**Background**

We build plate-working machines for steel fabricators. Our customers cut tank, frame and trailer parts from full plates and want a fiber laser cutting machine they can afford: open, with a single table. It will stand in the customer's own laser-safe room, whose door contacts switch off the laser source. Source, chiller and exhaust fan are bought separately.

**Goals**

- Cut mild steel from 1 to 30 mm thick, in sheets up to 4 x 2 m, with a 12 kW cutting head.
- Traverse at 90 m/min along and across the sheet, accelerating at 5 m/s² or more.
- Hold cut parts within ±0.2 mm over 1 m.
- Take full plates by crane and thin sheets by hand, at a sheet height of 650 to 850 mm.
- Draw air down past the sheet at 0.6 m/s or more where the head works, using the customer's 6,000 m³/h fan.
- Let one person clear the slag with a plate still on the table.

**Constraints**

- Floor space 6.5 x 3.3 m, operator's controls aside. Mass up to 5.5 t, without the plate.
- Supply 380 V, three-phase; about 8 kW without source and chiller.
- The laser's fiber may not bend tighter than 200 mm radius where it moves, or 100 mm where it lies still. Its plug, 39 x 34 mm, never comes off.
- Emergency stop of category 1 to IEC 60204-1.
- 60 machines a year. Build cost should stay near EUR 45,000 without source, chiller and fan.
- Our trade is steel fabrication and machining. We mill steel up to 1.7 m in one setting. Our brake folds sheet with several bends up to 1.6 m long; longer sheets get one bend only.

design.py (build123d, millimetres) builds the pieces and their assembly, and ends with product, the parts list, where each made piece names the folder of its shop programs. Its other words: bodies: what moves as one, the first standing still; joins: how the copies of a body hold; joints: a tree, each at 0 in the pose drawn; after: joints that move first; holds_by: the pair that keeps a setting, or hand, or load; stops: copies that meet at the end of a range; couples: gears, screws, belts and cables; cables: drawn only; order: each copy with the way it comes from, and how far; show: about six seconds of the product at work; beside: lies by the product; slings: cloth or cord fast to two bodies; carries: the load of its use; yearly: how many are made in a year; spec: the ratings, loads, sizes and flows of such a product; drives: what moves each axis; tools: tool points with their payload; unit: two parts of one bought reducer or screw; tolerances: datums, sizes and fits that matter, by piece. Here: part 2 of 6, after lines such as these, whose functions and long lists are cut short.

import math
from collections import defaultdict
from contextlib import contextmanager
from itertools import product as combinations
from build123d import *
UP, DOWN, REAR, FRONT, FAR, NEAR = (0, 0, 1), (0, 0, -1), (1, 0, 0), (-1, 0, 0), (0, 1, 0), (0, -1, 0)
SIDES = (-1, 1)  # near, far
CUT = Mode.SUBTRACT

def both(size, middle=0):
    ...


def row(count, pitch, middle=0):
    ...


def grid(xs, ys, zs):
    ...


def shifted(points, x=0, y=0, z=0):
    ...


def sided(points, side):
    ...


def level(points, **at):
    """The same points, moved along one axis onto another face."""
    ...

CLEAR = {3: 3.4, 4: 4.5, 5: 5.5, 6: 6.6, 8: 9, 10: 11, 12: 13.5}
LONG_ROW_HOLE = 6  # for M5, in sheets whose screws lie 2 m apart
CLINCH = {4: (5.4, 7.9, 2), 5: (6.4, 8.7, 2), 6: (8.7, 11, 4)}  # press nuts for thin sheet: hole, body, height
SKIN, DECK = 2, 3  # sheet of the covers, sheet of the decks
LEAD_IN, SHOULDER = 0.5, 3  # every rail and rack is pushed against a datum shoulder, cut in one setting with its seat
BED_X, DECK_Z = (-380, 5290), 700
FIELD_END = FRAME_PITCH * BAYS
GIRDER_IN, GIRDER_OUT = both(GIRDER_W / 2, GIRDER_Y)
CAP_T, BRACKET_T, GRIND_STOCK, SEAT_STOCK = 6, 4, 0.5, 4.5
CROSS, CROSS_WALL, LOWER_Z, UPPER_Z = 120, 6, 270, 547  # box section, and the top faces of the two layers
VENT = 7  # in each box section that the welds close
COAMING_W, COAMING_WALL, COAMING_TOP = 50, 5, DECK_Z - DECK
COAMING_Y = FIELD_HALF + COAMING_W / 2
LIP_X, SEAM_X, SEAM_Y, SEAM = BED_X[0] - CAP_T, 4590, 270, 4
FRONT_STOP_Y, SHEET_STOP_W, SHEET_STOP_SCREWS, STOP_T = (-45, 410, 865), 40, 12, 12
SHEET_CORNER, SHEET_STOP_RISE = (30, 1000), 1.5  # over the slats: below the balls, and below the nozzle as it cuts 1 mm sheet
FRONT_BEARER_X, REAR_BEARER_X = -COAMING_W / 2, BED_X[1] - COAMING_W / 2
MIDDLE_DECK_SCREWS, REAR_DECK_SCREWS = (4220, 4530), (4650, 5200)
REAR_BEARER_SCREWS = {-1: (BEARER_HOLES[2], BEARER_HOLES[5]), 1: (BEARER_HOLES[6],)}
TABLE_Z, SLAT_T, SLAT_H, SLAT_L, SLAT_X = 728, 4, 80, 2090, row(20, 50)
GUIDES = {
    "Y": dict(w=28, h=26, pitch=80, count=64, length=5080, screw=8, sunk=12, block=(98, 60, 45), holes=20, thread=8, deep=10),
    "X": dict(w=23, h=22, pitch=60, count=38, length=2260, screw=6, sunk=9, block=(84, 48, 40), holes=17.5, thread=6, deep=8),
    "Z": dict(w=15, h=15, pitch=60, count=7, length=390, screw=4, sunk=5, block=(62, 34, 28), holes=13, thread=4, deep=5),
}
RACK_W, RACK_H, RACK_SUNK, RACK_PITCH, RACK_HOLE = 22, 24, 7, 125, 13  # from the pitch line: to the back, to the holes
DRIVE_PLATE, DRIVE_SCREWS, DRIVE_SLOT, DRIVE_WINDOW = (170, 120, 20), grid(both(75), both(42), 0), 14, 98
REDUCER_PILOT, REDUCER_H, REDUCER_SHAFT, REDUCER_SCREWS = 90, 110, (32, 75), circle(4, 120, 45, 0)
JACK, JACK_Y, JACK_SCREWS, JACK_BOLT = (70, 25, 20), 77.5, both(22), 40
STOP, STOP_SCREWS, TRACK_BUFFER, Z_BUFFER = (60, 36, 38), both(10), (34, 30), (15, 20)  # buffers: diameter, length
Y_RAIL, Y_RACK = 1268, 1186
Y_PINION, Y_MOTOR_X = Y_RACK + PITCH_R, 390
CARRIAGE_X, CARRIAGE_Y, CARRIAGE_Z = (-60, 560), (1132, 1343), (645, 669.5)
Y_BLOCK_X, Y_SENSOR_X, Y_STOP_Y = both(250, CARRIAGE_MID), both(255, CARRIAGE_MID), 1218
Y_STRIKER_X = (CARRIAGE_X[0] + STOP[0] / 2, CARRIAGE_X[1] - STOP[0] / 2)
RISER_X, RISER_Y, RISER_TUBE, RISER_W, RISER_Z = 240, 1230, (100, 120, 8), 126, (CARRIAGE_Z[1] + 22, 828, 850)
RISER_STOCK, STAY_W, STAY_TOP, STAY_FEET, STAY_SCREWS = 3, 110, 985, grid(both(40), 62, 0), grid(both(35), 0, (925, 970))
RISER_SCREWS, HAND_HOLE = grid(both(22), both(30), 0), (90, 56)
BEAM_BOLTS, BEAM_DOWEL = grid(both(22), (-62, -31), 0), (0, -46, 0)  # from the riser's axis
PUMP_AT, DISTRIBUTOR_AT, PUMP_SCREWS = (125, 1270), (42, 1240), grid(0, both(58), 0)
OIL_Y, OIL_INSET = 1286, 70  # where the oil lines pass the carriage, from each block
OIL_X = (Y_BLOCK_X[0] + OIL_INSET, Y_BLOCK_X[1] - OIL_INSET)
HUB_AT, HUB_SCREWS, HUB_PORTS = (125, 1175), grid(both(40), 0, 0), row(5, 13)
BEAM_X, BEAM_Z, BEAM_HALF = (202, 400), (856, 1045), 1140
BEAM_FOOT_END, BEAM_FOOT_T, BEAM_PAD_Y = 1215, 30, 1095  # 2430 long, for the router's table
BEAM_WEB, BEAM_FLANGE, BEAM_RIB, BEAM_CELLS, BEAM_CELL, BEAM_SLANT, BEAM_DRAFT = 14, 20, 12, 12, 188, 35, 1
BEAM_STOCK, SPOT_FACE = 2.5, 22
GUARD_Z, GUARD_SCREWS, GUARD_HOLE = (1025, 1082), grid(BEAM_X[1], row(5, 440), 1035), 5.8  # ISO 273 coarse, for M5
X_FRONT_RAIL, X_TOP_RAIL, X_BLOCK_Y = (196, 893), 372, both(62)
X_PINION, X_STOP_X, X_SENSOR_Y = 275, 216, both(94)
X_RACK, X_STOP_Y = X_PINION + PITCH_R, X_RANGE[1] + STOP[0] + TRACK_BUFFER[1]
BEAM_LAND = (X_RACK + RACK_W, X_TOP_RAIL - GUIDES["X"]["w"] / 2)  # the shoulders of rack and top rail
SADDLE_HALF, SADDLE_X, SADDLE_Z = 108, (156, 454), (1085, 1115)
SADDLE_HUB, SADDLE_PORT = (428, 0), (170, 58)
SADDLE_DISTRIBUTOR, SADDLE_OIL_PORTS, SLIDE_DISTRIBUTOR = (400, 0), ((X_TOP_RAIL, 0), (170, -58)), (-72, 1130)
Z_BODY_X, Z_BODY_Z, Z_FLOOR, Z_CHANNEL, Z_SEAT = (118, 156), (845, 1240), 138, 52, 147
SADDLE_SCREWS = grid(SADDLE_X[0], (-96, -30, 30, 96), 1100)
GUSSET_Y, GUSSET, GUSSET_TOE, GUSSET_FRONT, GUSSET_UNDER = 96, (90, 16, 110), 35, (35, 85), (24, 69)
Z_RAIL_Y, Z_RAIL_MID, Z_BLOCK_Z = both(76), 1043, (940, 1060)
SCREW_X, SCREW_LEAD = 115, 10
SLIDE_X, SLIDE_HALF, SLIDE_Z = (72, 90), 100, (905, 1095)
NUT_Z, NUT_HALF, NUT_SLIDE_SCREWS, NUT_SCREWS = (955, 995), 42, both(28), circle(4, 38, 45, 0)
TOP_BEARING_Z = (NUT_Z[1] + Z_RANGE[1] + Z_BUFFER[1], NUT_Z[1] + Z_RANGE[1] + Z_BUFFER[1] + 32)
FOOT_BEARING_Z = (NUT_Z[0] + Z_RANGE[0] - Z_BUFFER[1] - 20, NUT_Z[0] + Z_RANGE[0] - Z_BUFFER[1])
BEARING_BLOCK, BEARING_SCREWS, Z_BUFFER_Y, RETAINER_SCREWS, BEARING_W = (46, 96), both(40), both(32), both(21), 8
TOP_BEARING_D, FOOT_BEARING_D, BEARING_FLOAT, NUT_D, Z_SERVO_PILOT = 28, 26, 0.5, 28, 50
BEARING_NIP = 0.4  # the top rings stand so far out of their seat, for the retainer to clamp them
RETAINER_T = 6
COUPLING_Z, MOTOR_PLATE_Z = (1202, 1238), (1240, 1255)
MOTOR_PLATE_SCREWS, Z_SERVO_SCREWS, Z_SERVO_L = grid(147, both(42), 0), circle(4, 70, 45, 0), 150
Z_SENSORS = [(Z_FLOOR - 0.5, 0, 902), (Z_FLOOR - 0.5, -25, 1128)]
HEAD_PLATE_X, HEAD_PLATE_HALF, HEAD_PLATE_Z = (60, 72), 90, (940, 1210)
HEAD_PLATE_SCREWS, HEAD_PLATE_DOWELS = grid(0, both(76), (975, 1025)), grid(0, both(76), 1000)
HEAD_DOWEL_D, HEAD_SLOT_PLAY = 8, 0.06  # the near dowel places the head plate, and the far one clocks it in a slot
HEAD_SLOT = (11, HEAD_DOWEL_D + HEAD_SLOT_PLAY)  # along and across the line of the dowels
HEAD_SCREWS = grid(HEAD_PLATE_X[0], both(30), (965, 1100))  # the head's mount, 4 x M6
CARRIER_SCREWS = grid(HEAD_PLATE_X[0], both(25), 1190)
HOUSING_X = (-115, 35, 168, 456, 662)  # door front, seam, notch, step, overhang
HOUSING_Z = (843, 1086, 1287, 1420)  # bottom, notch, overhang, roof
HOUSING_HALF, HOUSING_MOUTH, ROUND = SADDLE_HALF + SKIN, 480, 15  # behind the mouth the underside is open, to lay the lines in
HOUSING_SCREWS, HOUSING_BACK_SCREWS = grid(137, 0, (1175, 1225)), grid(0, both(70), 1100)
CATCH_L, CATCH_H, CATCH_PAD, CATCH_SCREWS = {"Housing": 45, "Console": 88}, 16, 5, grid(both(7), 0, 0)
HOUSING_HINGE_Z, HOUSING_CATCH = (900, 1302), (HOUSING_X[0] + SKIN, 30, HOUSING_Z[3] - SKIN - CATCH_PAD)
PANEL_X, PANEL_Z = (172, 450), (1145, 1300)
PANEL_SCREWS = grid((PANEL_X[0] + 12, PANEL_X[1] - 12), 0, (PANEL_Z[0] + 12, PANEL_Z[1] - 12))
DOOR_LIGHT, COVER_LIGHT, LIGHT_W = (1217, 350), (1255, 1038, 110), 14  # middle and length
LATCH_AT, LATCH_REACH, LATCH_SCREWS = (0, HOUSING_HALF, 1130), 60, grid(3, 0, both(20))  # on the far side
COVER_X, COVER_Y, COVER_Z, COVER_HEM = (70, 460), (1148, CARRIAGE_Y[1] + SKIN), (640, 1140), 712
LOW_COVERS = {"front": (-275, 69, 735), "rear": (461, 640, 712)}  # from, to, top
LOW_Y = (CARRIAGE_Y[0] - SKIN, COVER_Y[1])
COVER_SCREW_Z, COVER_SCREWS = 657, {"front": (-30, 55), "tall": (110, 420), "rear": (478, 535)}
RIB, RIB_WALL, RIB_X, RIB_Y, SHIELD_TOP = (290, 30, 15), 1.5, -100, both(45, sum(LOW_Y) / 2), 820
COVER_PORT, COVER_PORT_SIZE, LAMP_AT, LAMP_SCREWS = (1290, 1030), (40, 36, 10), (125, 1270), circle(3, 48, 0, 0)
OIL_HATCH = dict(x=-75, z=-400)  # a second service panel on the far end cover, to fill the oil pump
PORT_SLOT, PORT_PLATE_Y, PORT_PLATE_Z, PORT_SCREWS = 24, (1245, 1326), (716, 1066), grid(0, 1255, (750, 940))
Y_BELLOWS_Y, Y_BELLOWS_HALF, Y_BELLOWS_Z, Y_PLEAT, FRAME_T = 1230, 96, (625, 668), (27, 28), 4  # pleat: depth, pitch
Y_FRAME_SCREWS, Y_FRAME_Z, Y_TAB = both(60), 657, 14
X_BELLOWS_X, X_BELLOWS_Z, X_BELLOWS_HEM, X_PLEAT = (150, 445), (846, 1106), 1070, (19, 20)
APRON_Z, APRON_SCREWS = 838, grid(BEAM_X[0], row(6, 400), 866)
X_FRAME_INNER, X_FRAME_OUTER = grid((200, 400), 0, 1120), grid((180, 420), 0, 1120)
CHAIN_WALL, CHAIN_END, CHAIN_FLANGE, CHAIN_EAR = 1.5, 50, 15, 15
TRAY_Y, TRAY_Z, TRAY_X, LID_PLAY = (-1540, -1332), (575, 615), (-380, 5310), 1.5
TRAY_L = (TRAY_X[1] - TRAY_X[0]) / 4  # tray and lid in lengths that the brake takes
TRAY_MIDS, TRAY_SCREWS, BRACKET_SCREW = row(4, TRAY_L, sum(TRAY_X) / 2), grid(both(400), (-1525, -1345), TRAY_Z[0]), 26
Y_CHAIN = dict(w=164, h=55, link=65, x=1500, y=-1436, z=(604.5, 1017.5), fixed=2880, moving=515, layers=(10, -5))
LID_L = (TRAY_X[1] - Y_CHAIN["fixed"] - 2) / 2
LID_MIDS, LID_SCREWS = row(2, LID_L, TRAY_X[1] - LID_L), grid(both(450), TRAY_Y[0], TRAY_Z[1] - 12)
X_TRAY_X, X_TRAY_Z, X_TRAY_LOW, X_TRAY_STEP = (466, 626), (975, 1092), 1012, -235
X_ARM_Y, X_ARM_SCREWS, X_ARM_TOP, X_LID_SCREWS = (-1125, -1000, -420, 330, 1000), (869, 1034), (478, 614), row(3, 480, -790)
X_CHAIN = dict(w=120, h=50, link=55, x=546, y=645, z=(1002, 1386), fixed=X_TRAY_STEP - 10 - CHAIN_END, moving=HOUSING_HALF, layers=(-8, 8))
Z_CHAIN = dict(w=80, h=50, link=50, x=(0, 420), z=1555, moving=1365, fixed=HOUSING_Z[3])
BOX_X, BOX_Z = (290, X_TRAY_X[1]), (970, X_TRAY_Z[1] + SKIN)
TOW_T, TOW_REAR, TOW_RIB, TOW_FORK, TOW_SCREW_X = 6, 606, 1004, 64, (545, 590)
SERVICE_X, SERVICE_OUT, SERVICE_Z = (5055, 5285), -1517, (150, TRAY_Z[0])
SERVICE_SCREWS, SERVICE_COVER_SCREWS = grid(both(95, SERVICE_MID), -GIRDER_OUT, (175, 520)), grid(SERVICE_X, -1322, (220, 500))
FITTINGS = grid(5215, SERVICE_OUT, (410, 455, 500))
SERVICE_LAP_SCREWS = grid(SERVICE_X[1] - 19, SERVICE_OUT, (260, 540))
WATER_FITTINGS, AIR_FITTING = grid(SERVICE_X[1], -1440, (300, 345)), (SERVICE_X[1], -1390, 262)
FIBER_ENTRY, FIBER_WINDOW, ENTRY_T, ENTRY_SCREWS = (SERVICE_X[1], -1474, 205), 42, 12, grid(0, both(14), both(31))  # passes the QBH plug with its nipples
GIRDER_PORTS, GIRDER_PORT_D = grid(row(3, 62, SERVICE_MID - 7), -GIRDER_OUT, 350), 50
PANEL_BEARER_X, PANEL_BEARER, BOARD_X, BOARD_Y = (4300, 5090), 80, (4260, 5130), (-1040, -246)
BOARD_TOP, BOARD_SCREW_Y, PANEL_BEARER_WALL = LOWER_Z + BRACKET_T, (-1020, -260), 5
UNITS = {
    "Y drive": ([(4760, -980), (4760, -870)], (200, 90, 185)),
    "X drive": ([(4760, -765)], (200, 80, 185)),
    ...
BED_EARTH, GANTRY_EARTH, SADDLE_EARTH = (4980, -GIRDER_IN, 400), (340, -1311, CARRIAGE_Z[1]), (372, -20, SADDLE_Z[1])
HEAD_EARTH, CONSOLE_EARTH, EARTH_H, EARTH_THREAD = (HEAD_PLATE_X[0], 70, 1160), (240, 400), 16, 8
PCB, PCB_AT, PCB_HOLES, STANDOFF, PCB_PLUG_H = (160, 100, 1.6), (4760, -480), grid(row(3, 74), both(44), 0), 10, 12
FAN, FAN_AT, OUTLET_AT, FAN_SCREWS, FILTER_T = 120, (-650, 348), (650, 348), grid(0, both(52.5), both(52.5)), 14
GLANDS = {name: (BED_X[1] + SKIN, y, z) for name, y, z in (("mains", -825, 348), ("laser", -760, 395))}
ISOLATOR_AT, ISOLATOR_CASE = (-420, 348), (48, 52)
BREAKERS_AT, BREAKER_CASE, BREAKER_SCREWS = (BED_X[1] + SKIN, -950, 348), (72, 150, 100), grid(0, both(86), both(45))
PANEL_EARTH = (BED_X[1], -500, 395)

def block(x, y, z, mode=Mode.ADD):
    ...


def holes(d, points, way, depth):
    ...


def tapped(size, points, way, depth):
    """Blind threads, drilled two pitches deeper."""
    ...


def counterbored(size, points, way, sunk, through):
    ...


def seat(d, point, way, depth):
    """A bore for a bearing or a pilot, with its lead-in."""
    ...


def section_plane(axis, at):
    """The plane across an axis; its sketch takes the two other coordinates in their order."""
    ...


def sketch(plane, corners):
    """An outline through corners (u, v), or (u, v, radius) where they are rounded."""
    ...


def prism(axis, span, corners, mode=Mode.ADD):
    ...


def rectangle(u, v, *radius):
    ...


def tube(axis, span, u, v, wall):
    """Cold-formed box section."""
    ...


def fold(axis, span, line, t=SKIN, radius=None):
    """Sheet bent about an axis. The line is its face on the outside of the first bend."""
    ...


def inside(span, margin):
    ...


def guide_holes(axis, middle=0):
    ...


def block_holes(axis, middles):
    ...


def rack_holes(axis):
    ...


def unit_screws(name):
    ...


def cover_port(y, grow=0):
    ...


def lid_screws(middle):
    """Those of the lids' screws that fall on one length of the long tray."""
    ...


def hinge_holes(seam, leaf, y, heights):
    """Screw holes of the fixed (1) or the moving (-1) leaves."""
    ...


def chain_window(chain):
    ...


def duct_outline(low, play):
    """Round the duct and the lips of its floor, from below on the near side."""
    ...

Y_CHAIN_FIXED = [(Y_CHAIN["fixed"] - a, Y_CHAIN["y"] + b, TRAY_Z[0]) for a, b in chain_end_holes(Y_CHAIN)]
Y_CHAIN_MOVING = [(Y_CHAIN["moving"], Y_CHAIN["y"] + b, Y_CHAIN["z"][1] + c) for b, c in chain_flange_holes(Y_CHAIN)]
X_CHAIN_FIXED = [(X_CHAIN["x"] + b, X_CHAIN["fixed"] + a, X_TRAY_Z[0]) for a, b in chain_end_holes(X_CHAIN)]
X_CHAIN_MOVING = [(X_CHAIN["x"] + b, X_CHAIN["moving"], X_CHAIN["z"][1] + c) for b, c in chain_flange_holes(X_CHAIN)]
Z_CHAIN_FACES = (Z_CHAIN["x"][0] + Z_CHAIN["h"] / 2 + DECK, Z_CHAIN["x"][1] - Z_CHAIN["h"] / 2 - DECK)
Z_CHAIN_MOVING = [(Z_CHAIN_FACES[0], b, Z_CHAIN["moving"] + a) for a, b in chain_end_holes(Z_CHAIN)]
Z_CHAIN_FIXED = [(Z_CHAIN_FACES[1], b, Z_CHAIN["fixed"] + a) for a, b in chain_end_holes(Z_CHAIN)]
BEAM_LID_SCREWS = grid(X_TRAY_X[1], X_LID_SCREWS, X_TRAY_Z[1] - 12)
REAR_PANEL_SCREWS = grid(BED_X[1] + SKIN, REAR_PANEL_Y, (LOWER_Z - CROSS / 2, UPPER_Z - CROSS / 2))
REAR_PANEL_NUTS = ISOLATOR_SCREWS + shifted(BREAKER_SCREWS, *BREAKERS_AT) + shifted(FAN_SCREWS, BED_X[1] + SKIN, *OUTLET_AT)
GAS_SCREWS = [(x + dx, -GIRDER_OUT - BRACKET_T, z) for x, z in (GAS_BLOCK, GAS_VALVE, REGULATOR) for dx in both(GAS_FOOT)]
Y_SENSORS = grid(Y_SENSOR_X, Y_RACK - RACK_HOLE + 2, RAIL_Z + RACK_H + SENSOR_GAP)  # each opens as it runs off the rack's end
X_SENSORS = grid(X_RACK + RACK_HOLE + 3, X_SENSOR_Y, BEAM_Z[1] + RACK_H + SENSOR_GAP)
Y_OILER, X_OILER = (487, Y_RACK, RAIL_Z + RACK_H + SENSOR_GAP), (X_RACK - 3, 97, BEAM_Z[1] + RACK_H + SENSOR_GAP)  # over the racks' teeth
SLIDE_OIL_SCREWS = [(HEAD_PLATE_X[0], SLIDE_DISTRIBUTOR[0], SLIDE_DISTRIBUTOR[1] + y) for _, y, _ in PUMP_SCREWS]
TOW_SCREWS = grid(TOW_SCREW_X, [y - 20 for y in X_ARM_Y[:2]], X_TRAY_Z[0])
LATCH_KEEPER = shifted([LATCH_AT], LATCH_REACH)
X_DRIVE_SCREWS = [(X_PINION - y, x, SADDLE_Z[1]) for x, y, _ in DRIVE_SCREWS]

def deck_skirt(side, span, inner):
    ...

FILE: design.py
def make_middle_deck():
    with BuildPart() as p:
        for side in SIDES:
            deck_skirt(side, (FIELD_END, SEAM_X - SEAM / 2), 0)
        holes(CLEAR[5], grid(MIDDLE_DECK_SCREWS, both(COAMING_Y), DECK_Z), DOWN, DECK)
    return p.part


def rear_deck(side):
    with BuildPart() as p:
        deck_skirt(side, (SEAM_X + SEAM / 2, BED_X[1] + SKIN), SEAM_Y + side * SEAM / 2)
        holes(CLEAR[5], grid(REAR_DECK_SCREWS, side * COAMING_Y, DECK_Z) + grid(REAR_BEARER_X, REAR_BEARER_SCREWS[side], DECK_Z), DOWN, DECK)
    return p.part


def make_near_rear_deck():
    return rear_deck(-1)


def make_far_rear_deck():
    return rear_deck(1)


def make_rear_panel():
    """Closes the electrics bay, with the fan's inlet, an outlet, the breakers and the duct's mouth."""
    x, (_, width, height) = (BED_X[1], BED_X[1] + SKIN), BREAKER_CASE
    with BuildPart() as p:
        block(x, both(GIRDER_IN - 0.5), (LOWER_Z - CROSS, COAMING_TOP))
        prism("x", x, duct_outline(LOWER_Z - 1, 1), CUT)
        for y in row(7, 13, FAN_AT[0]) + row(7, 13, OUTLET_AT[0]):
            prism("x", x, rectangle(both(3.5, y), both(42, FAN_AT[1]), 3), CUT)
        prism("x", x, rectangle(both(width / 2 + 0.5, BREAKERS_AT[1]), both(height / 2 + 0.5, BREAKERS_AT[2]), 2), CUT)
        holes(LONG_ROW_HOLE, REAR_PANEL_SCREWS, FRONT, SKIN)
        holes(CLEAR[4], shifted(FAN_SCREWS, x[1], *FAN_AT), FRONT, SKIN)
        holes(20.5, GLANDS.values(), FRONT, SKIN)
        holes(ISOLATOR_CASE[0] + 1, [(x[1], *ISOLATOR_AT)], FRONT, SKIN)
        holes(CLINCH[4][0], REAR_PANEL_NUTS, FRONT, SKIN)
        holes(CLINCH[6][0], [PANEL_EARTH], REAR, SKIN)
    return p.part


def sheet_stop(face):
    """A finger whose upstand the sheet's edge is pushed against; it bears a plate that is set down on it."""
    top = TABLE_Z + SHEET_STOP_RISE - DECK_Z
    with BuildPart() as p:
        prism("y", both(SHEET_STOP_W / 2), [(-24, 0, 1), (face, 0, 1), (face, top, 0.5), (face - 8, top, 1), (face - 8, STOP_T, 9), (-24, STOP_T, 1)])
        holes(CLEAR[5], grid(0, both(SHEET_STOP_SCREWS), 0), UP, STOP_T)
    return p.part


def make_front_stop():
    return sheet_stop(SHEET_CORNER[0] - FRONT_BEARER_X)


def make_side_stop():
    """It reaches between two slats to where the nozzle can follow the sheet's edge."""
    return sheet_stop(COAMING_Y - SHEET_CORNER[1])


# ---------------------------------------------------------------- chain tray and services
def tray(middle):
    fold("x", both(TRAY_L / 2), [(TRAY_Y[0], TRAY_Z[1]), (TRAY_Y[0], TRAY_Z[0]), (TRAY_Y[1], TRAY_Z[0]), (TRAY_Y[1], TRAY_Z[1])])
    holes(CLEAR[5], TRAY_SCREWS, UP, SKIN)
    for point in lid_screws(middle):
        holes(CLINCH[4][0], [point], FAR, SKIN)


def make_front_tray():
    with BuildPart() as p:
        tray(TRAY_MIDS[0])
    return p.part


def make_middle_tray():
    with BuildPart() as p:
        tray(TRAY_MIDS[2])
        holes(CLEAR[5], shifted(Y_CHAIN_FIXED, -TRAY_MIDS[2]), UP, SKIN)
    return p.part


def make_rear_tray():
    with BuildPart() as p:
        tray(TRAY_MIDS[3])
        prism("z", both(5, TRAY_Z[0]), rectangle([x - TRAY_MIDS[3] for x in inside(SERVICE_X, 8)], (SERVICE_OUT + 3, TRAY_Y[1] - 18), 8), CUT)
    return p.part


def make_tray_lid():
    y, top = (TRAY_Y[0] - SKIN, TRAY_Y[1] + SKIN + LID_PLAY), TRAY_Z[1] + 2 * SKIN
    with BuildPart() as p:
        fold("x", both(LID_L / 2), [(y[0], top - 28), (y[0], top), (y[1], top), (y[1], top - 28)])
        holes(CLEAR[4], LID_SCREWS, NEAR, SKIN)
    return p.part


def make_service_frame():
    """Carries the service cover; the gas valves are screwed through it to the girder."""
    x, back = inside(SERVICE_X, SKIN), -GIRDER_OUT
    with BuildPart() as p:
        fold("z", (SERVICE_Z[0] + 5, 545), [(x[0], back - 35), (x[0], back), (x[1], back), (x[1], back - 35)], BRACKET_T)
        prism("y", both(BRACKET_T, back), rectangle(both(91, GIRDER_PORTS[1][0]), both(32, GIRDER_PORTS[1][2]), 15), CUT)
        holes(CLEAR[6], SERVICE_SCREWS, NEAR, BRACKET_T)
        holes(4, SERVICE_COVER_SCREWS[:2], REAR, SERVICE_X[1] - SERVICE_X[0])
        holes(CLEAR[5], GAS_SCREWS, FAR, BRACKET_T)
    return p.part


def make_service_cover():
    """Hides the gas valves, and the cables on their way up to the tray."""
    back = -GIRDER_OUT - 1
    with BuildPart() as p:
        fold("z", (SERVICE_Z[0], SERVICE_Z[1] - 1), [(SERVICE_X[0], back), (SERVICE_X[0], SERVICE_OUT), (SERVICE_X[1], SERVICE_OUT)])
        holes(CLEAR[4], SERVICE_COVER_SCREWS[:2], REAR, SKIN)
        holes(20.5, FITTINGS, FAR, SKIN)
        holes(CLEAR[4], SERVICE_LAP_SCREWS, FAR, SKIN)
    return p.part


def make_service_side():
    """Stays on when the cover is off. Fiber, water and shop air enter here, outside the electrics bay."""
    x, (_, y, z) = SERVICE_X[1], FIBER_ENTRY
    with BuildPart() as p:
        fold("z", (SERVICE_Z[0], SERVICE_Z[1] - 1), [(x, -GIRDER_OUT - 1), (x, SERVICE_OUT + SKIN), (x - 28, SERVICE_OUT + SKIN)])
        prism("x", both(5, x), rectangle(both(FIBER_WINDOW / 2, y), both(FIBER_WINDOW / 2, z), 4), CUT)
        holes(CLINCH[4][0], shifted(ENTRY_SCREWS, *FIBER_ENTRY), FRONT, SKIN)
        holes(CLINCH[4][0], shifted(SERVICE_LAP_SCREWS, y=SKIN), FAR, SKIN)
        holes(20.5, [*WATER_FITTINGS, AIR_FITTING], FRONT, SKIN)
        holes(CLEAR[4], SERVICE_COVER_SCREWS[2:], FRONT, SKIN)
    return p.part


def make_panel_bearer():
    with BuildPart() as p:
        tube("y", both(GIRDER_IN), both(PANEL_BEARER / 2), (-PANEL_BEARER, 0), PANEL_BEARER_WALL)
        holes(VENT, [(0, 0, -PANEL_BEARER)], UP, PANEL_BEARER_WALL)
        holes(5, grid(0, BOARD_SCREW_Y, 0), DOWN, PANEL_BEARER_WALL)
    return p.part


def make_mounting_panel():
    with BuildPart() as p:
        prism("z", (LOWER_Z, BOARD_TOP), rectangle(BOARD_X, BOARD_Y, 10))
        holes(CLEAR[5], grid(PANEL_BEARER_X, BOARD_SCREW_Y, LOWER_Z), UP, BRACKET_T)
        holes(4, [s for name, (places, _) in UNITS.items() for at in places for s in shifted(unit_screws(name), *at, LOWER_Z)], UP, BRACKET_T)
        holes(3, shifted(PCB_HOLES, *PCB_AT, LOWER_Z), UP, BRACKET_T)
    return p.part


def make_output_board():
    """Switches the Z brake, the gas valves, the oil pump and the lamp."""
    with BuildPart() as p:
        block(both(PCB[0] / 2), both(PCB[1] / 2), (0, PCB[2]))
        holes(3.2, PCB_HOLES, UP, PCB[2])
    return p.part


# ---------------------------------------------------------------- gantry ends
def carriage_plate(side):
    low, top = CARRIAGE_Z
    with BuildPart() as p:
        prism("z", CARRIAGE_Z, rectangle(CARRIAGE_X, [side * y for y in CARRIAGE_Y], 3))
        holes(DRIVE_WINDOW, [(Y_MOTOR_X, side * Y_PINION, top)], DOWN, top - low)
        counterbored(8, sided(grid(block_holes("Y", Y_BLOCK_X), block_holes("Y", [Y_RAIL]), top), side), DOWN, 9, top - low)
        counterbored(10, sided(shifted(RISER_SCREWS, RISER_X, RISER_Y, low), side), UP, 11, top - low)
        tapped(8, sided(shifted(DRIVE_SCREWS + grid(JACK_SCREWS, JACK_Y, 0), Y_MOTOR_X, Y_PINION, top), side), DOWN, 17)
        tapped(8, sided(grid([x + d for x in Y_STRIKER_X for d in STOP_SCREWS], Y_STOP_Y, low), side), UP, 14)
        tapped(5, sided(grid(inside(CARRIAGE_X, Y_TAB), [Y_BELLOWS_Y + y for y in Y_FRAME_SCREWS], top), side), DOWN, 10)
        for y, way in zip(CARRIAGE_Y, (side, -side)):
            tapped(5, grid([x for pair in COVER_SCREWS.values() for x in pair], side * y, COVER_SCREW_Z), (0, way, 0), 10)
        holes(CLEAR[8], grid(OIL_X, side * OIL_Y, top), DOWN, top - low)
        tapped(5, sided(shifted(PUMP_SCREWS, *DISTRIBUTOR_AT, top), side), DOWN, 10)
        holes(8, sided(level([Y_OILER], z=top), side), DOWN, top - low)  # M8 x 1
        if side > 0:
            tapped(5, shifted(PUMP_SCREWS, *PUMP_AT, top), DOWN, 10)
            holes(8, level(Y_SENSORS, z=top), DOWN, top - low)  # M8 x 1 for the limit switches
            tapped(4, shifted(HUB_SCREWS, *HUB_AT, top), DOWN, 10)
        else:
            tapped(6, [GANTRY_EARTH], DOWN, EARTH_THREAD + 2)
    return p.part


def make_near_carriage():
    return carriage_plate(-1)


def make_far_carriage():
    return carriage_plate(1)


def make_riser_base():
    """Base and top are faced parallel after welding."""
    with BuildPart() as p:
        prism("z", (0, RISER_Z[0] - CARRIAGE_Z[1]), rectangle(both(RISER_W / 2), both(75), 5))
        holes(10, RISER_SCREWS, UP, RISER_Z[0] - CARRIAGE_Z[1])
    return p.part


def make_riser_tube():
    (depth, width, wall), height = RISER_TUBE, RISER_Z[1] - RISER_Z[0]
    with BuildPart() as p:
        tube("z", (0, height), both(depth / 2), both(width / 2), wall)
        with BuildSketch(section_plane("y", width / 2)):
            with Locations((0, height / 2)):
                SlotOverall(*HAND_HOLE, rotation=90)
        extrude(amount=wall, dir=NEAR, mode=CUT)
    return p.part


def make_riser_top():
    thick = RISER_Z[2] - RISER_Z[1]
    with BuildPart() as p:
        prism("z", (-thick, 0), rectangle(both(RISER_W / 2), (BEAM_PAD_Y + 5 - RISER_Y, 75), 5))
        holes(50, [(0, 20, 0)], DOWN, thick)
        holes(12, BEAM_BOLTS, DOWN, thick)
        holes(10, [BEAM_DOWEL], DOWN, thick)
        tapped(6, STAY_FEET, DOWN, 12)
    return p.part


def make_cover_stay():
    """Stands on the riser, and holds the upper half of an end cover."""
    outer = CARRIAGE_Y[1] - RISER_Y
    with BuildPart() as p:
        fold("x", both(STAY_W / 2), [(STAY_FEET[0][1] - 12, RISER_Z[2]), (outer, RISER_Z[2]), (outer, STAY_TOP)], BRACKET_T)
        holes(CLEAR[6], level(STAY_FEET, z=RISER_Z[2]), UP, BRACKET_T)
        holes(5, level(STAY_SCREWS, y=outer), NEAR, BRACKET_T)
    return p.part


def make_drive_plate():
    """Carries a reducer; its slots let the jack bolt set the backlash."""
    length, width, thick = DRIVE_PLATE
    with BuildPart() as p:
        prism("z", (0, thick), rectangle(both(length / 2), both(width / 2), 5))
        seat(REDUCER_PILOT, (0, 0, thick), DOWN, thick)
        counterbored(8, REDUCER_SCREWS, UP, 10, thick)
        with BuildSketch():
            with Locations(*[s[:2] for s in DRIVE_SCREWS]):
                SlotOverall(DRIVE_SLOT, CLEAR[8], rotation=90)
        extrude(amount=thick, mode=CUT)
    return p.part


def make_jack_block():
    length, width, height = JACK
    with BuildPart() as p:
        prism("z", (0, height), rectangle(both(length / 2), both(width / 2), 2))
        counterbored(8, grid(JACK_SCREWS, 0, height), DOWN, 9, height)
        holes(8, [(0, width / 2, height / 2)], NEAR, width)
    return p.part


def make_stop_block():
    """Holds a buffer on a track, or strikes it from under a carriage."""
    length, width, height = STOP
    with BuildPart() as p:
        prism("z", (0, height), rectangle(both(length / 2), both(width / 2), 2))
        counterbored(8, grid(STOP_SCREWS, 0, height), DOWN, 14, height)
        tapped(6, [(-length / 2, 0, height / 2)], REAR, 10)
    return p.part


# ---------------------------------------------------------------- beam
def beam_casting():
    """As it leaves the sand: parted at the front face, with stock on top, rail pad and feet. Ribs."""
    front, depth = BEAM_X[0], BEAM_X[1] - BEAM_X[0]
    lean = depth * math.tan(math.radians(BEAM_DRAFT))
    low, top = BEAM_Z[0] + BEAM_FLANGE, BEAM_Z[1] - BEAM_FLANGE
    parting = section_plane("x", front)
    with BuildPart() as p:
        extrude(sketch(parting, rectangle(both(BEAM_HALF), (BEAM_Z[0], BEAM_Z[1] + SHOULDER + BEAM_STOCK + lean))), depth, dir=REAR, taper=BEAM_DRAFT)
        for side in SIDES:
            foot = rectangle(sorted((side * BEAM_PAD_Y, side * BEAM_FOOT_END)), (RISER_Z[2] - BEAM_STOCK - lean / 2, RISER_Z[2] + BEAM_FOOT_T + BEAM_STOCK + lean / 2))
            extrude(sketch(parting, foot), RISER_X + RISER_W / 2 - front, dir=REAR, taper=BEAM_DRAFT)
        extrude(sketch(parting, rectangle(both(BEAM_HALF - 4), both(16, X_FRONT_RAIL[1]))), front - X_FRONT_RAIL[0] + SHOULDER + BEAM_STOCK, dir=FRONT, taper=3)
        for k, y in enumerate(row(BEAM_CELLS, BEAM_CELL)):
            slants = [0 if rib in (0, BEAM_CELLS) else BEAM_SLANT * (-1) ** rib for rib in (k, k + 1)]
            left, right = both((BEAM_CELL - BEAM_RIB) / 2, y)
            cell = [(left - slants[0], low, 14), (right - slants[1], low, 14), (right + slants[1], top, 14), (left + slants[0], top, 14)]
            extrude(sketch(section_plane("x", BEAM_X[1]), cell), depth - BEAM_WEB, dir=FRONT, taper=BEAM_DRAFT, mode=CUT)
        fillet(p.edges().filter_by_position(Axis.X, *both(0.1, front + BEAM_WEB)), 5)
        face = p.faces().filter_by_position(Axis.X, *both(0.1, front)).sort_by(SortBy.AREA)[-1]
        fillet(face.inner_wires()[0].edges(), BEAM_STOCK)
    return p.part


def make_beam():
    ends, top, foot = both(BEAM_FOOT_END), BEAM_Z[1], RISER_Z[2] + BEAM_FOOT_T
    bolts = [s for side in SIDES for s in sided(shifted(BEAM_BOLTS, RISER_X, RISER_Y, foot), side)]
    with BuildPart() as p:
        add(beam_casting())
        block(BEAM_X, ends, (top + SHOULDER, top + 12), CUT)
        for x in zip(BEAM_X, BEAM_LAND):
            block(x, ends, (top, top + SHOULDER), CUT)
        block(BEAM_X, ends, (RISER_Z[2] - 10, RISER_Z[2]), CUT)
        block((X_FRONT_RAIL[0] - 10, X_FRONT_RAIL[0] - SHOULDER), ends, BEAM_Z, CUT)
        block((X_FRONT_RAIL[0] - 10, X_FRONT_RAIL[0]), ends, (X_FRONT_RAIL[1] - GUIDES["X"]["w"] / 2, top), CUT)
        for side in SIDES:
            holes(10, sided(shifted([BEAM_DOWEL], RISER_X, RISER_Y, RISER_Z[2]), side), UP, BEAM_FOOT_T + 10)
        holes(CLEAR[12], bolts, DOWN, BEAM_FOOT_T)
        holes(SPOT_FACE, bolts, UP, 10)
        tapped(6, grid(X_FRONT_RAIL[0], guide_holes("X"), X_FRONT_RAIL[1]), REAR, 14)
        tapped(6, grid(X_TOP_RAIL, guide_holes("X"), top), DOWN, 14)
        tapped(6, grid(X_RACK + RACK_HOLE, rack_holes("X"), top), DOWN, 15)
        tapped(8, grid(X_STOP_X, [y + d for y in both(X_STOP_Y) for d in STOP_SCREWS], top), DOWN, 13)
        tapped(5, APRON_SCREWS, REAR, 10)
        tapped(5, GUARD_SCREWS, FRONT, 10)
        tapped(6, grid(BEAM_X[1], [y + 25 for y in X_ARM_Y], X_ARM_SCREWS), FRONT, 15)
    return p.part


def make_bellows_ledge():
    """Runs under the front of the beam's bellows and keeps sparks off the front rail."""
    with BuildPart() as p:
        fold("y", both(BEAM_PAD_Y - 5), [(BEAM_X[0], APRON_SCREWS[0][2] + 8), (BEAM_X[0], APRON_Z), (X_BELLOWS_X[0] - 8, APRON_Z)])
        holes(LONG_ROW_HOLE, APRON_SCREWS, FRONT, SKIN)
    return p.part


def make_rack_guard():
    """Closes the gap behind the top rail against fingers and dust; notched round the tray's arms."""
    with BuildPart() as p:
        block((BEAM_X[1], BEAM_X[1] + SKIN), both(BEAM_HALF - 2), GUARD_Z)
        for y in X_ARM_Y:
            block(both(5, BEAM_X[1]), (y - 3, y + 43), (GUARD_Z[0], BEAM_Z[1]), CUT)
        holes(GUARD_HOLE, GUARD_SCREWS, REAR, SKIN)
    return p.part


def make_tray_arm():
    """Screwed to the beam's flanges, at x = 0."""
    reach, top = X_TRAY_X[1] - BEAM_X[1], X_TRAY_Z[0]
    with BuildPart() as p:
        fold("z", inside(X_ARM_SCREWS, -9), [(0, 40), (0, 0), (24, 0)], BRACKET_T)
        prism("y", (0, BRACKET_T), [(24, top - 80), (reach, top - 30), (reach, top - 12), (24, top - 12)])
        fold("x", (X_TRAY_X[0] - BEAM_X[1], reach), [(BRACKET_T, top - 20), (BRACKET_T, top), (-32, top)], BRACKET_T)
        holes(CLEAR[6], grid(0, 25, X_ARM_SCREWS), REAR, BRACKET_T)
        holes(4, grid([x - BEAM_X[1] for x in X_ARM_TOP], -20, top), DOWN, BRACKET_T)
        holes(6, grid([x - BEAM_X[1] for x in TOW_SCREW_X], -20, top), DOWN, BRACKET_T)
    return p.part


def beam_tray(span, top, arms):
    (front, rear), low = X_TRAY_X, X_TRAY_Z[0]
    fold("y", span, [(front, top), (front, low), (rear, low), (rear, top)])
    holes(CLEAR[4], grid(X_ARM_TOP, [y - 20 for y in arms], low), UP, SKIN)


def make_near_beam_tray():
    with BuildPart() as p:
        beam_tray((-COVER_Y[1], X_TRAY_STEP), X_TRAY_Z[1], X_ARM_Y[:3])
        holes(CLEAR[6], TOW_SCREWS, UP, SKIN)
        prism("x", both(5, X_TRAY_X[0]), cover_port(-COVER_PORT[0]), CUT)
        block(both(5, X_TRAY_X[0]), both(8, -COVER_Y[1]), (TOW_RIB - 18, X_TRAY_Z[1]), CUT)  # room for the carrier's flange and the key
        holes(CLEAR[5], X_CHAIN_FIXED, UP, SKIN)
        holes(CLINCH[4][0], BEAM_LID_SCREWS, FRONT, SKIN)
    return p.part


def make_far_beam_tray():
    with BuildPart() as p:
        beam_tray((X_TRAY_STEP, COVER_Y[1]), X_TRAY_LOW, X_ARM_Y[3:])
    return p.part


def make_tow_arm():
    """An angle, screwed through the tray to two of its arms, that tows the Y carrier."""
    face, floor, top = Y_CHAIN["moving"], X_TRAY_Z[0] + SKIN, Y_CHAIN["z"][1] + Y_CHAIN["h"] / 2
    (outer, inner), end = both(Y_CHAIN["w"] / 2 + CHAIN_EAR, Y_CHAIN["y"]), X_ARM_Y[1]
    with BuildPart() as p:
        fold("y", (outer, end), [(TOW_REAR, floor), (face, floor), (face, top)], TOW_T)
        for y in (both(TOW_FORK, Y_CHAIN["y"]), (inner, end + 20)):
            prism("x", (face, face + TOW_T), rectangle(y, (TOW_RIB, top + 20), 5), CUT)
        holes(5, Y_CHAIN_MOVING, REAR, TOW_T)
        holes(CLEAR[6], level(TOW_SCREWS, z=floor), UP, TOW_T)
    return p.part


def make_beam_tray_lid():
    x, top = (X_TRAY_X[0] - SKIN - LID_PLAY, X_TRAY_X[1] + SKIN), X_TRAY_Z[1] + 2 * SKIN
    with BuildPart() as p:
        fold("y", (-COVER_Y[1], X_TRAY_STEP), [(x[0], top - 28), (x[0], top), (x[1], top), (x[1], top - 28)])
        holes(CLEAR[4], BEAM_LID_SCREWS, REAR, SKIN)
    return p.part


# ---------------------------------------------------------------- saddle and Z unit
def make_saddle_plate():
    low, top = SADDLE_Z
    with BuildPart() as p:
        prism("z", SADDLE_Z, rectangle(SADDLE_X, both(SADDLE_HALF), 2))
        holes(DRIVE_WINDOW, [(X_PINION, 0, top)], DOWN, top - low)
        holes(9, [(*SADDLE_PORT, top)], DOWN, top - low)
        holes(12, [(*xy, top) for xy in SADDLE_OIL_PORTS], DOWN, top - low)
        tapped(5, shifted(PUMP_SCREWS, *SADDLE_DISTRIBUTOR, top), DOWN, 12)
        counterbored(6, grid(block_holes("X", [X_TOP_RAIL]), block_holes("X", X_BLOCK_Y), top), DOWN, 12, top - low)
        counterbored(6, grid([SADDLE_X[0] + x for x in GUSSET_UNDER], both(GUSSET_Y), low), UP, 12, top - low)
        tapped(8, X_DRIVE_SCREWS + grid(X_PINION - JACK_Y, JACK_SCREWS, top), DOWN, 17)
        tapped(8, grid(X_STOP_X, STOP_SCREWS, low), UP, 14)
        tapped(8, SADDLE_SCREWS, REAR, 14)
        tapped(5, level(HOUSING_BACK_SCREWS, x=SADDLE_X[1]), FRONT, 10)
        tapped(4, [(SADDLE_HUB[0], SADDLE_HUB[1] + x, top) for x, _, _ in HUB_SCREWS], DOWN, 10)
        tapped(6, [SADDLE_EARTH], DOWN, EARTH_THREAD + 2)
        holes(8, level([*X_SENSORS, X_OILER], z=top), DOWN, top - low)  # M8 x 1 for the limit switches and the rack's oiler
    return p.part


def make_saddle_gusset():
    length, thick, height = GUSSET
    with BuildPart() as p:
        prism("y", both(thick / 2), [(0, 0), (length, 0), (length, GUSSET_TOE, 10), (GUSSET_TOE, height, 10), (0, height)])
        tapped(6, grid(0, 0, GUSSET_FRONT), REAR, 13)
        tapped(6, grid(GUSSET_UNDER, 0, 0), UP, 14)
    return p.part

def make_z_body():
    """Two raised strips seat the rails, each with a shoulder on its inner side."""
    front, back = Z_BODY_X
    sunk, through = Z_SEAT - front, back - front
    with BuildPart() as p:
        prism("x", Z_BODY_X, rectangle(both(SADDLE_HALF), Z_BODY_Z, 2))
        block((front - SHOULDER, front), inside(Z_RAIL_Y, GUIDES["Z"]["w"] / 2), Z_BODY_Z)
        block((front - SHOULDER, Z_FLOOR), both(Z_CHANNEL), Z_BODY_Z, CUT)
        counterbored(6, grid(front, block_holes("X", X_BLOCK_Y), block_holes("X", [X_FRONT_RAIL[1]])), REAR, sunk, through)
        counterbored(6, grid(front, both(GUSSET_Y), [SADDLE_Z[1] + z for z in GUSSET_FRONT]), REAR, sunk, through)
        counterbored(8, level(SADDLE_SCREWS, x=front), REAR, sunk, through)
        tapped(4, grid(front, Z_RAIL_Y, guide_holes("Z", Z_RAIL_MID)), REAR, 12)
        holes(6, grid(Z_FLOOR, BEARING_SCREWS, (sum(TOP_BEARING_Z) / 2, sum(FOOT_BEARING_Z) / 2)), REAR, back - Z_FLOOR)
        holes(8, level(Z_SENSORS, x=Z_FLOOR), REAR, back - Z_FLOOR)  # M8 x 1
        tapped(6, level(MOTOR_PLATE_SCREWS, z=Z_BODY_Z[1]), DOWN, 14)
        for side in SIDES:
            tapped(5, level(HOUSING_SCREWS, y=side * SADDLE_HALF), (0, -side, 0), 10)
    return p.part


def bearing_block(height):
    depth, width = BEARING_BLOCK
    prism("z", (0, height), rectangle(both(depth / 2), both(width / 2), 2))
    counterbored(6, grid(-depth / 2, BEARING_SCREWS, height / 2), REAR, 8, depth)


def make_top_bearing_block():
    height = TOP_BEARING_Z[1] - TOP_BEARING_Z[0]
    with BuildPart() as p:
        bearing_block(height)
        holes(24, [(0, 0, 0)], UP, height)
        seat(TOP_BEARING_D, (0, 0, height), DOWN, 2 * BEARING_W - BEARING_NIP)  # H7 for two bearings 7001
        tapped(4, grid(0, RETAINER_SCREWS, height), DOWN, 9)
        tapped(4, grid(0, Z_BUFFER_Y, 0), UP, 8)
    return p.part


def make_foot_bearing_block():
    height = FOOT_BEARING_Z[1] - FOOT_BEARING_Z[0]
    with BuildPart() as p:
        bearing_block(height)
        holes(22, [(0, 0, 0)], UP, height)
        seat(FOOT_BEARING_D, (0, 0, 0), UP, BEARING_W + 2 * BEARING_FLOAT)  # H7 for a bearing 6000
        tapped(4, grid(0, RETAINER_SCREWS, 0), UP, 9)
        tapped(4, grid(0, Z_BUFFER_Y, height), DOWN, 8)
    return p.part


def make_bearing_retainer():
    with BuildPart() as p:
        prism("z", (0, RETAINER_T), rectangle(both(20), both(29), 5))
        holes(24, [(0, 0, 0)], UP, RETAINER_T)
        holes(CLEAR[4], grid(0, RETAINER_SCREWS, 0), UP, RETAINER_T)
    return p.part


def make_nut_bracket():
    """The nut's flange lies on top, so that the lower limit switch sees only the bracket."""
    height, front = NUT_Z[1] - NUT_Z[0], SLIDE_X[1] - SCREW_X
    with BuildPart() as p:
        prism("z", (0, height), rectangle((front, Z_FLOOR - 2 - SCREW_X), both(NUT_HALF), 2))
        seat(NUT_D, (0, 0, height), DOWN, height)  # H7 for a DIN 69051 nut
        tapped(5, level(NUT_SCREWS, z=height), DOWN, 12)
        tapped(6, grid(front, NUT_SLIDE_SCREWS, height / 2), REAR, 14)
    return p.part


def make_motor_plate():
    thick = MOTOR_PLATE_Z[1] - MOTOR_PLATE_Z[0]
    with BuildPart() as p:
        prism("z", (0, thick), rectangle((-35, Z_BODY_X[1] - SCREW_X), both(55), 4))
        seat(Z_SERVO_PILOT, (0, 0, thick), DOWN, thick)  # pilot of a 60 mm servo
        holes(5, Z_SERVO_SCREWS, UP, thick)
        counterbored(6, shifted(MOTOR_PLATE_SCREWS, -SCREW_X, z=thick), DOWN, 7, thick)
    return p.part


def make_slide_plate():
    front, thick = SLIDE_X[0], SLIDE_X[1] - SLIDE_X[0]
    with BuildPart() as p:
        prism("x", SLIDE_X, rectangle(both(SLIDE_HALF), SLIDE_Z, 5))
        counterbored(4, grid(front, block_holes("Z", Z_RAIL_Y), block_holes("Z", Z_BLOCK_Z)), REAR, 6, thick)
        counterbored(6, grid(front, NUT_SLIDE_SCREWS, sum(NUT_Z) / 2), REAR, 9, thick)
        holes(6, level(HEAD_PLATE_SCREWS, x=front), REAR, thick)
        holes(HEAD_DOWEL_D, level(HEAD_PLATE_DOWELS, x=front), REAR, thick)
    return p.part


def make_head_plate():
    front, back = HEAD_PLATE_X
    near, far = level(HEAD_PLATE_DOWELS, x=front)
    with BuildPart() as p:
        prism("x", HEAD_PLATE_X, rectangle(both(HEAD_PLATE_HALF), HEAD_PLATE_Z, 8))
        counterbored(6, level(HEAD_SCREWS, x=back), FRONT, 7, back - front)
        holes(CLEAR[6], level(HEAD_PLATE_SCREWS, x=front), REAR, back - front)
        holes(HEAD_DOWEL_D, [near], REAR, back - front)
        with BuildSketch(section_plane("x", front)):
            with Locations(far[1:]):
                SlotOverall(*HEAD_SLOT)
        extrude(amount=back - front, dir=REAR, mode=CUT)
        holes(5, CARRIER_SCREWS + SLIDE_OIL_SCREWS, REAR, back - front)
        holes(6, [HEAD_EARTH], REAR, back - front)
    return p.part


def make_chain_lifter():
    """Rises from the head plate through the roof and carries the arch's moving end."""
    back, face = HEAD_PLATE_X[0], Z_CHAIN_FACES[0]
    with BuildPart() as p:
        fold("y", both(Z_CHAIN["w"] / 2 - 4), [(back, 1170), (back, 1235), (face, 1235 + back - face), (face, 1500)], DECK)
        holes(CLEAR[5], CARRIER_SCREWS + Z_CHAIN_MOVING, FRONT, DECK)
    return p.part


def make_chain_post():
    face, roof = Z_CHAIN_FACES[1] + DECK, HOUSING_Z[3]
    with BuildPart() as p:
        fold("y", both(Z_CHAIN["w"] / 2 - 4), [(face - 35, roof), (face, roof), (face, 1500)], DECK)
        holes(CLEAR[5], Z_CHAIN_FIXED, REAR, DECK)
    return p.part


# ---------------------------------------------------------------- head housing
def panel_opening(x=0, z=0):
    return rectangle([x + u for u in inside(PANEL_X, 25)], [z + v for v in inside(PANEL_Z, 22)], 10)


def housing_side(side):
    (_, seam, notch, step, end), (low, beam, under, roof) = HOUSING_X, HOUSING_Z
    y, inward = (side * SADDLE_HALF, side * HOUSING_HALF), (0, -side, 0)
    with BuildPart() as p:
        prism("y", y, [(seam, low), (notch, low), (notch, beam), (step, beam), (step, under), (end, under), (end, roof, 2 * SKIN), (seam, roof)])
        holes(CLEAR[5], level(HOUSING_SCREWS, y=y[1]), inward, SKIN)
        holes(CLINCH[4][0], level(X_FRAME_INNER, y=y[1]), inward, SKIN)
        if side < 0:
            prism("y", y, panel_opening(), CUT)
            holes(CLINCH[4][0], level(PANEL_SCREWS, y=y[1]) + hinge_holes(seam, 1, y[1], HOUSING_HINGE_Z), inward, SKIN)
        else:
            across, up = chain_window(X_CHAIN)
            prism("y", y, rectangle([X_CHAIN["x"] + u for u in across], [X_CHAIN["z"][1] + v for v in up], 4), CUT)
            holes(CLINCH[5][0], X_CHAIN_MOVING + LATCH_KEEPER, inward, SKIN)
    return p.part


def make_near_housing_side():
    return housing_side(-1)


def make_far_housing_side():
    return housing_side(1)


def make_housing_roof():
    (front, seam, _, _, end), roof = HOUSING_X, HOUSING_Z[3]
    skin = (roof - SKIN, roof)
    with BuildPart() as p:
        fold("y", both(SADDLE_HALF), [(seam, roof), (end, roof), (end, HOUSING_Z[2] + SKIN)])
        prism("z", skin, [(seam, -SADDLE_HALF), (seam, SADDLE_HALF), (front, SADDLE_HALF, ROUND), (front, -SADDLE_HALF, ROUND)])
        prism("z", skin, rectangle(both(Z_CHAIN["h"] / 2 + 10, Z_CHAIN["x"][0]), both(Z_CHAIN["w"] / 2 + 5), 4), CUT)
        prism("z", skin, rectangle(both(Z_CHAIN["h"] / 2 - 6, Z_CHAIN["x"][1] + 2), both(Z_CHAIN["w"] / 2 - 4), 4), CUT)
    return p.part


def make_housing_back():
    step, under = HOUSING_X[3], HOUSING_Z[2]
    with BuildPart() as p:
        fold("y", both(SADDLE_HALF), [(step - SKIN, HOUSING_Z[1]), (step - SKIN, under + SKIN), (HOUSING_MOUTH, under + SKIN)])
        holes(CLEAR[5], level(HOUSING_BACK_SCREWS, x=step), FRONT, SKIN)
    return p.part


def make_housing_door():
    front, edge = HOUSING_X[0], HOUSING_X[1] - 2
    with BuildPart() as p:
        fold("z", (HOUSING_Z[0], HOUSING_Z[3] - SKIN - 1), [(edge, -HOUSING_HALF), (front, -HOUSING_HALF), (front, HOUSING_HALF), (edge, HOUSING_HALF)], radius=ROUND)
        prism("x", both(5, front), rectangle(both(LIGHT_W / 2), both(DOOR_LIGHT[1] / 2, DOOR_LIGHT[0]), 3), CUT)
        holes(CLINCH[4][0], hinge_holes(HOUSING_X[1], -1, -HOUSING_HALF, HOUSING_HINGE_Z), FAR, SKIN)
        holes(CLINCH[4][0], shifted(LATCH_SCREWS, *LATCH_AT), NEAR, SKIN)
    return p.part


def make_catch_pad():
    """Welded under a roof, it gives a catch's screws their thread."""
    with BuildPart() as p:
        prism("z", (0, CATCH_PAD), rectangle(both(15), both(12), 2))
        holes(4, CATCH_SCREWS, UP, CATCH_PAD)
    return p.part


def make_service_panel():
    with BuildPart() as p:
        prism("y", (-SKIN, 0), rectangle(PANEL_X, PANEL_Z, 4))
        holes(CLEAR[4], PANEL_SCREWS, NEAR, SKIN)
    return p.part


def light_window(length):
    with BuildPart() as p:
        prism("x", (0, DECK), rectangle(both(LIGHT_W / 2 + 10), both(length / 2 + 10), 3))
    return p.part


def make_door_window():
    return light_window(DOOR_LIGHT[1])


def make_cover_window():
    return light_window(COVER_LIGHT[2])


# ---------------------------------------------------------------- gantry covers
def end_cover(side):
    """It lifts off with the cables in place: they pass a slot in its rear wall, which the port plate closes."""
    (front, rear), (inner, outer) = COVER_X, [side * y for y in COVER_Y]
    with BuildPart() as p:
        fold("z", (COVER_HEM, COVER_Z[1]), [(front, inner), (front, outer), (rear, outer), (rear, inner)], radius=ROUND)
        block(inside(COVER_X, ROUND + 2 * SKIN), (outer, outer - side * SKIN), COVER_Z)
        prism("x", both(5, front), rectangle(both(COVER_LIGHT[2] / 2, side * COVER_LIGHT[0]), both(LIGHT_W / 2, COVER_LIGHT[1]), 3), CUT)
        prism("x", both(5, rear), rectangle(both(PORT_SLOT, side * COVER_PORT[0]), (COVER_Z[0], COVER_PORT[1] + PORT_SLOT), 10), CUT)
        holes(CLINCH[4][0], sided(level(PORT_SCREWS, x=rear), side), FRONT, SKIN)
        holes(CLEAR[5], level(shifted(STAY_SCREWS, RISER_X), y=outer), (0, -side, 0), SKIN)
        holes(CLEAR[5], grid(COVER_SCREWS["tall"], outer, COVER_SCREW_Z), (0, -side, 0), SKIN)
        holes(CLEAR[4], level(X_FRAME_OUTER, y=outer), (0, -side, 0), SKIN)
        if side > 0:
            prism("y", both(5, outer), panel_opening(**OIL_HATCH), CUT)
            holes(CLINCH[4][0], shifted(PANEL_SCREWS, y=outer, **OIL_HATCH), NEAR, SKIN)
    return p.part


def make_near_end_cover():
    return end_cover(-1)


def make_far_end_cover():
    return end_cover(1)


def make_port_plate():
    with BuildPart() as p:
        prism("x", both(SKIN / 2), rectangle(PORT_PLATE_Y, PORT_PLATE_Z, 4))
        prism("x", both(SKIN), cover_port(COVER_PORT[0]), CUT)
        holes(CLEAR[4], level(PORT_SCREWS, x=-SKIN), REAR, 2 * SKIN)
    return p.part


def cover_top(side):
    """Top and inner wall; the beam and its bellows pass through the wall."""
    (front, rear), top = inside(COVER_X, SKIN), COVER_Z[1]
    inner, outer = side * COVER_Y[0], side * CARRIAGE_Y[1]
    with BuildPart() as p:
        fold("x", (front, rear), [(inner + side * 50, top), (inner, top), (inner, SHIELD_TOP + 2)])
        prism("z", (top - SKIN, top), [(front, inner + side * 50), (rear, inner + side * 50), (rear, outer, ROUND), (front, outer, ROUND)])
        block(inside(X_BELLOWS_X, -3), both(5, inner), (SHIELD_TOP, X_BELLOWS_Z[1] + 4), CUT)
        if side > 0:
            holes(14, [(*LAMP_AT, top)], DOWN, SKIN)
            holes(CLINCH[4][0], shifted(LAMP_SCREWS, *LAMP_AT, top), DOWN, SKIN)
    return p.part


def make_near_cover_top():
    return cover_top(-1)


def make_far_cover_top():
    return cover_top(1)


def make_bellows_collar():
    (front, rear), (low, top), rim = inside(X_BELLOWS_X, -3), inside(X_BELLOWS_Z, -4), 20
    with BuildPart() as p:
        prism("y", both(DECK / 2), [(front, low), (front, top), (rear, top), (rear, top + rim), (front - rim, top + rim, 4), (front - rim, low)])
    return p.part


def make_chain_box():
    """Hoods the long chain's moving end, and is open below so that the chain can roll up to it."""
    (front, rear), (low, top), outer = BOX_X, BOX_Z, TRAY_Y[0]
    with BuildPart() as p:
        fold("x", (front, rear - 2 * SKIN - 1), [(-COVER_Y[1], top), (outer, top), (outer, low)])
        fold("y", (outer + 2 * SKIN + 1, -COVER_Y[1]), [(front, top), (rear, top), (rear, low)])
    return p.part


def low_cover(end):
    """Hoods the end of a carriage and the folded bellows; y = 0 is its middle."""
    (front, rear, top), y = LOW_COVERS[end], both((LOW_Y[1] - LOW_Y[0]) / 2)
    tip, span = (front, (front + 2 * SKIN + 1, rear)) if end == "front" else (rear, (front, rear - 2 * SKIN - 1))
    with BuildPart() as p:
        fold("x", span, [(y[0], COVER_Z[0]), (y[0], top), (y[1], top), (y[1], COVER_Z[0])])
        fold("y", inside(y, 2 * SKIN + 1), [((front + rear) / 2, top), (tip, top), (tip, CARRIAGE_Z[1] + 6)])
        holes(CLEAR[5], grid(COVER_SCREWS[end], y[0], COVER_SCREW_Z), FAR, y[1] - y[0])
    return p.part


def make_front_low_cover():
    return low_cover("front")


def make_rear_low_cover():
    return low_cover("rear")


def make_cover_rib():
    with BuildPart() as p:
        tube("x", both(RIB[0] / 2), both(RIB[1] / 2), (0, RIB[2]), RIB_WALL)
    return p.part


def make_riser_shield():
    """Closes a gantry end toward the field; y = 0 is its outer face."""
    middle = sum(COVER_X) / 2
    with BuildPart() as p:
        fold("x", both(COVER_X[1] - middle), [(0, COVER_Z[0]), (0, SHIELD_TOP), (COVER_Y[0] - LOW_Y[0] - 1, SHIELD_TOP)])
        holes(CLEAR[5], grid([x - middle for x in COVER_SCREWS["tall"]], 0, COVER_SCREW_Z), FAR, SKIN)
    return p.part
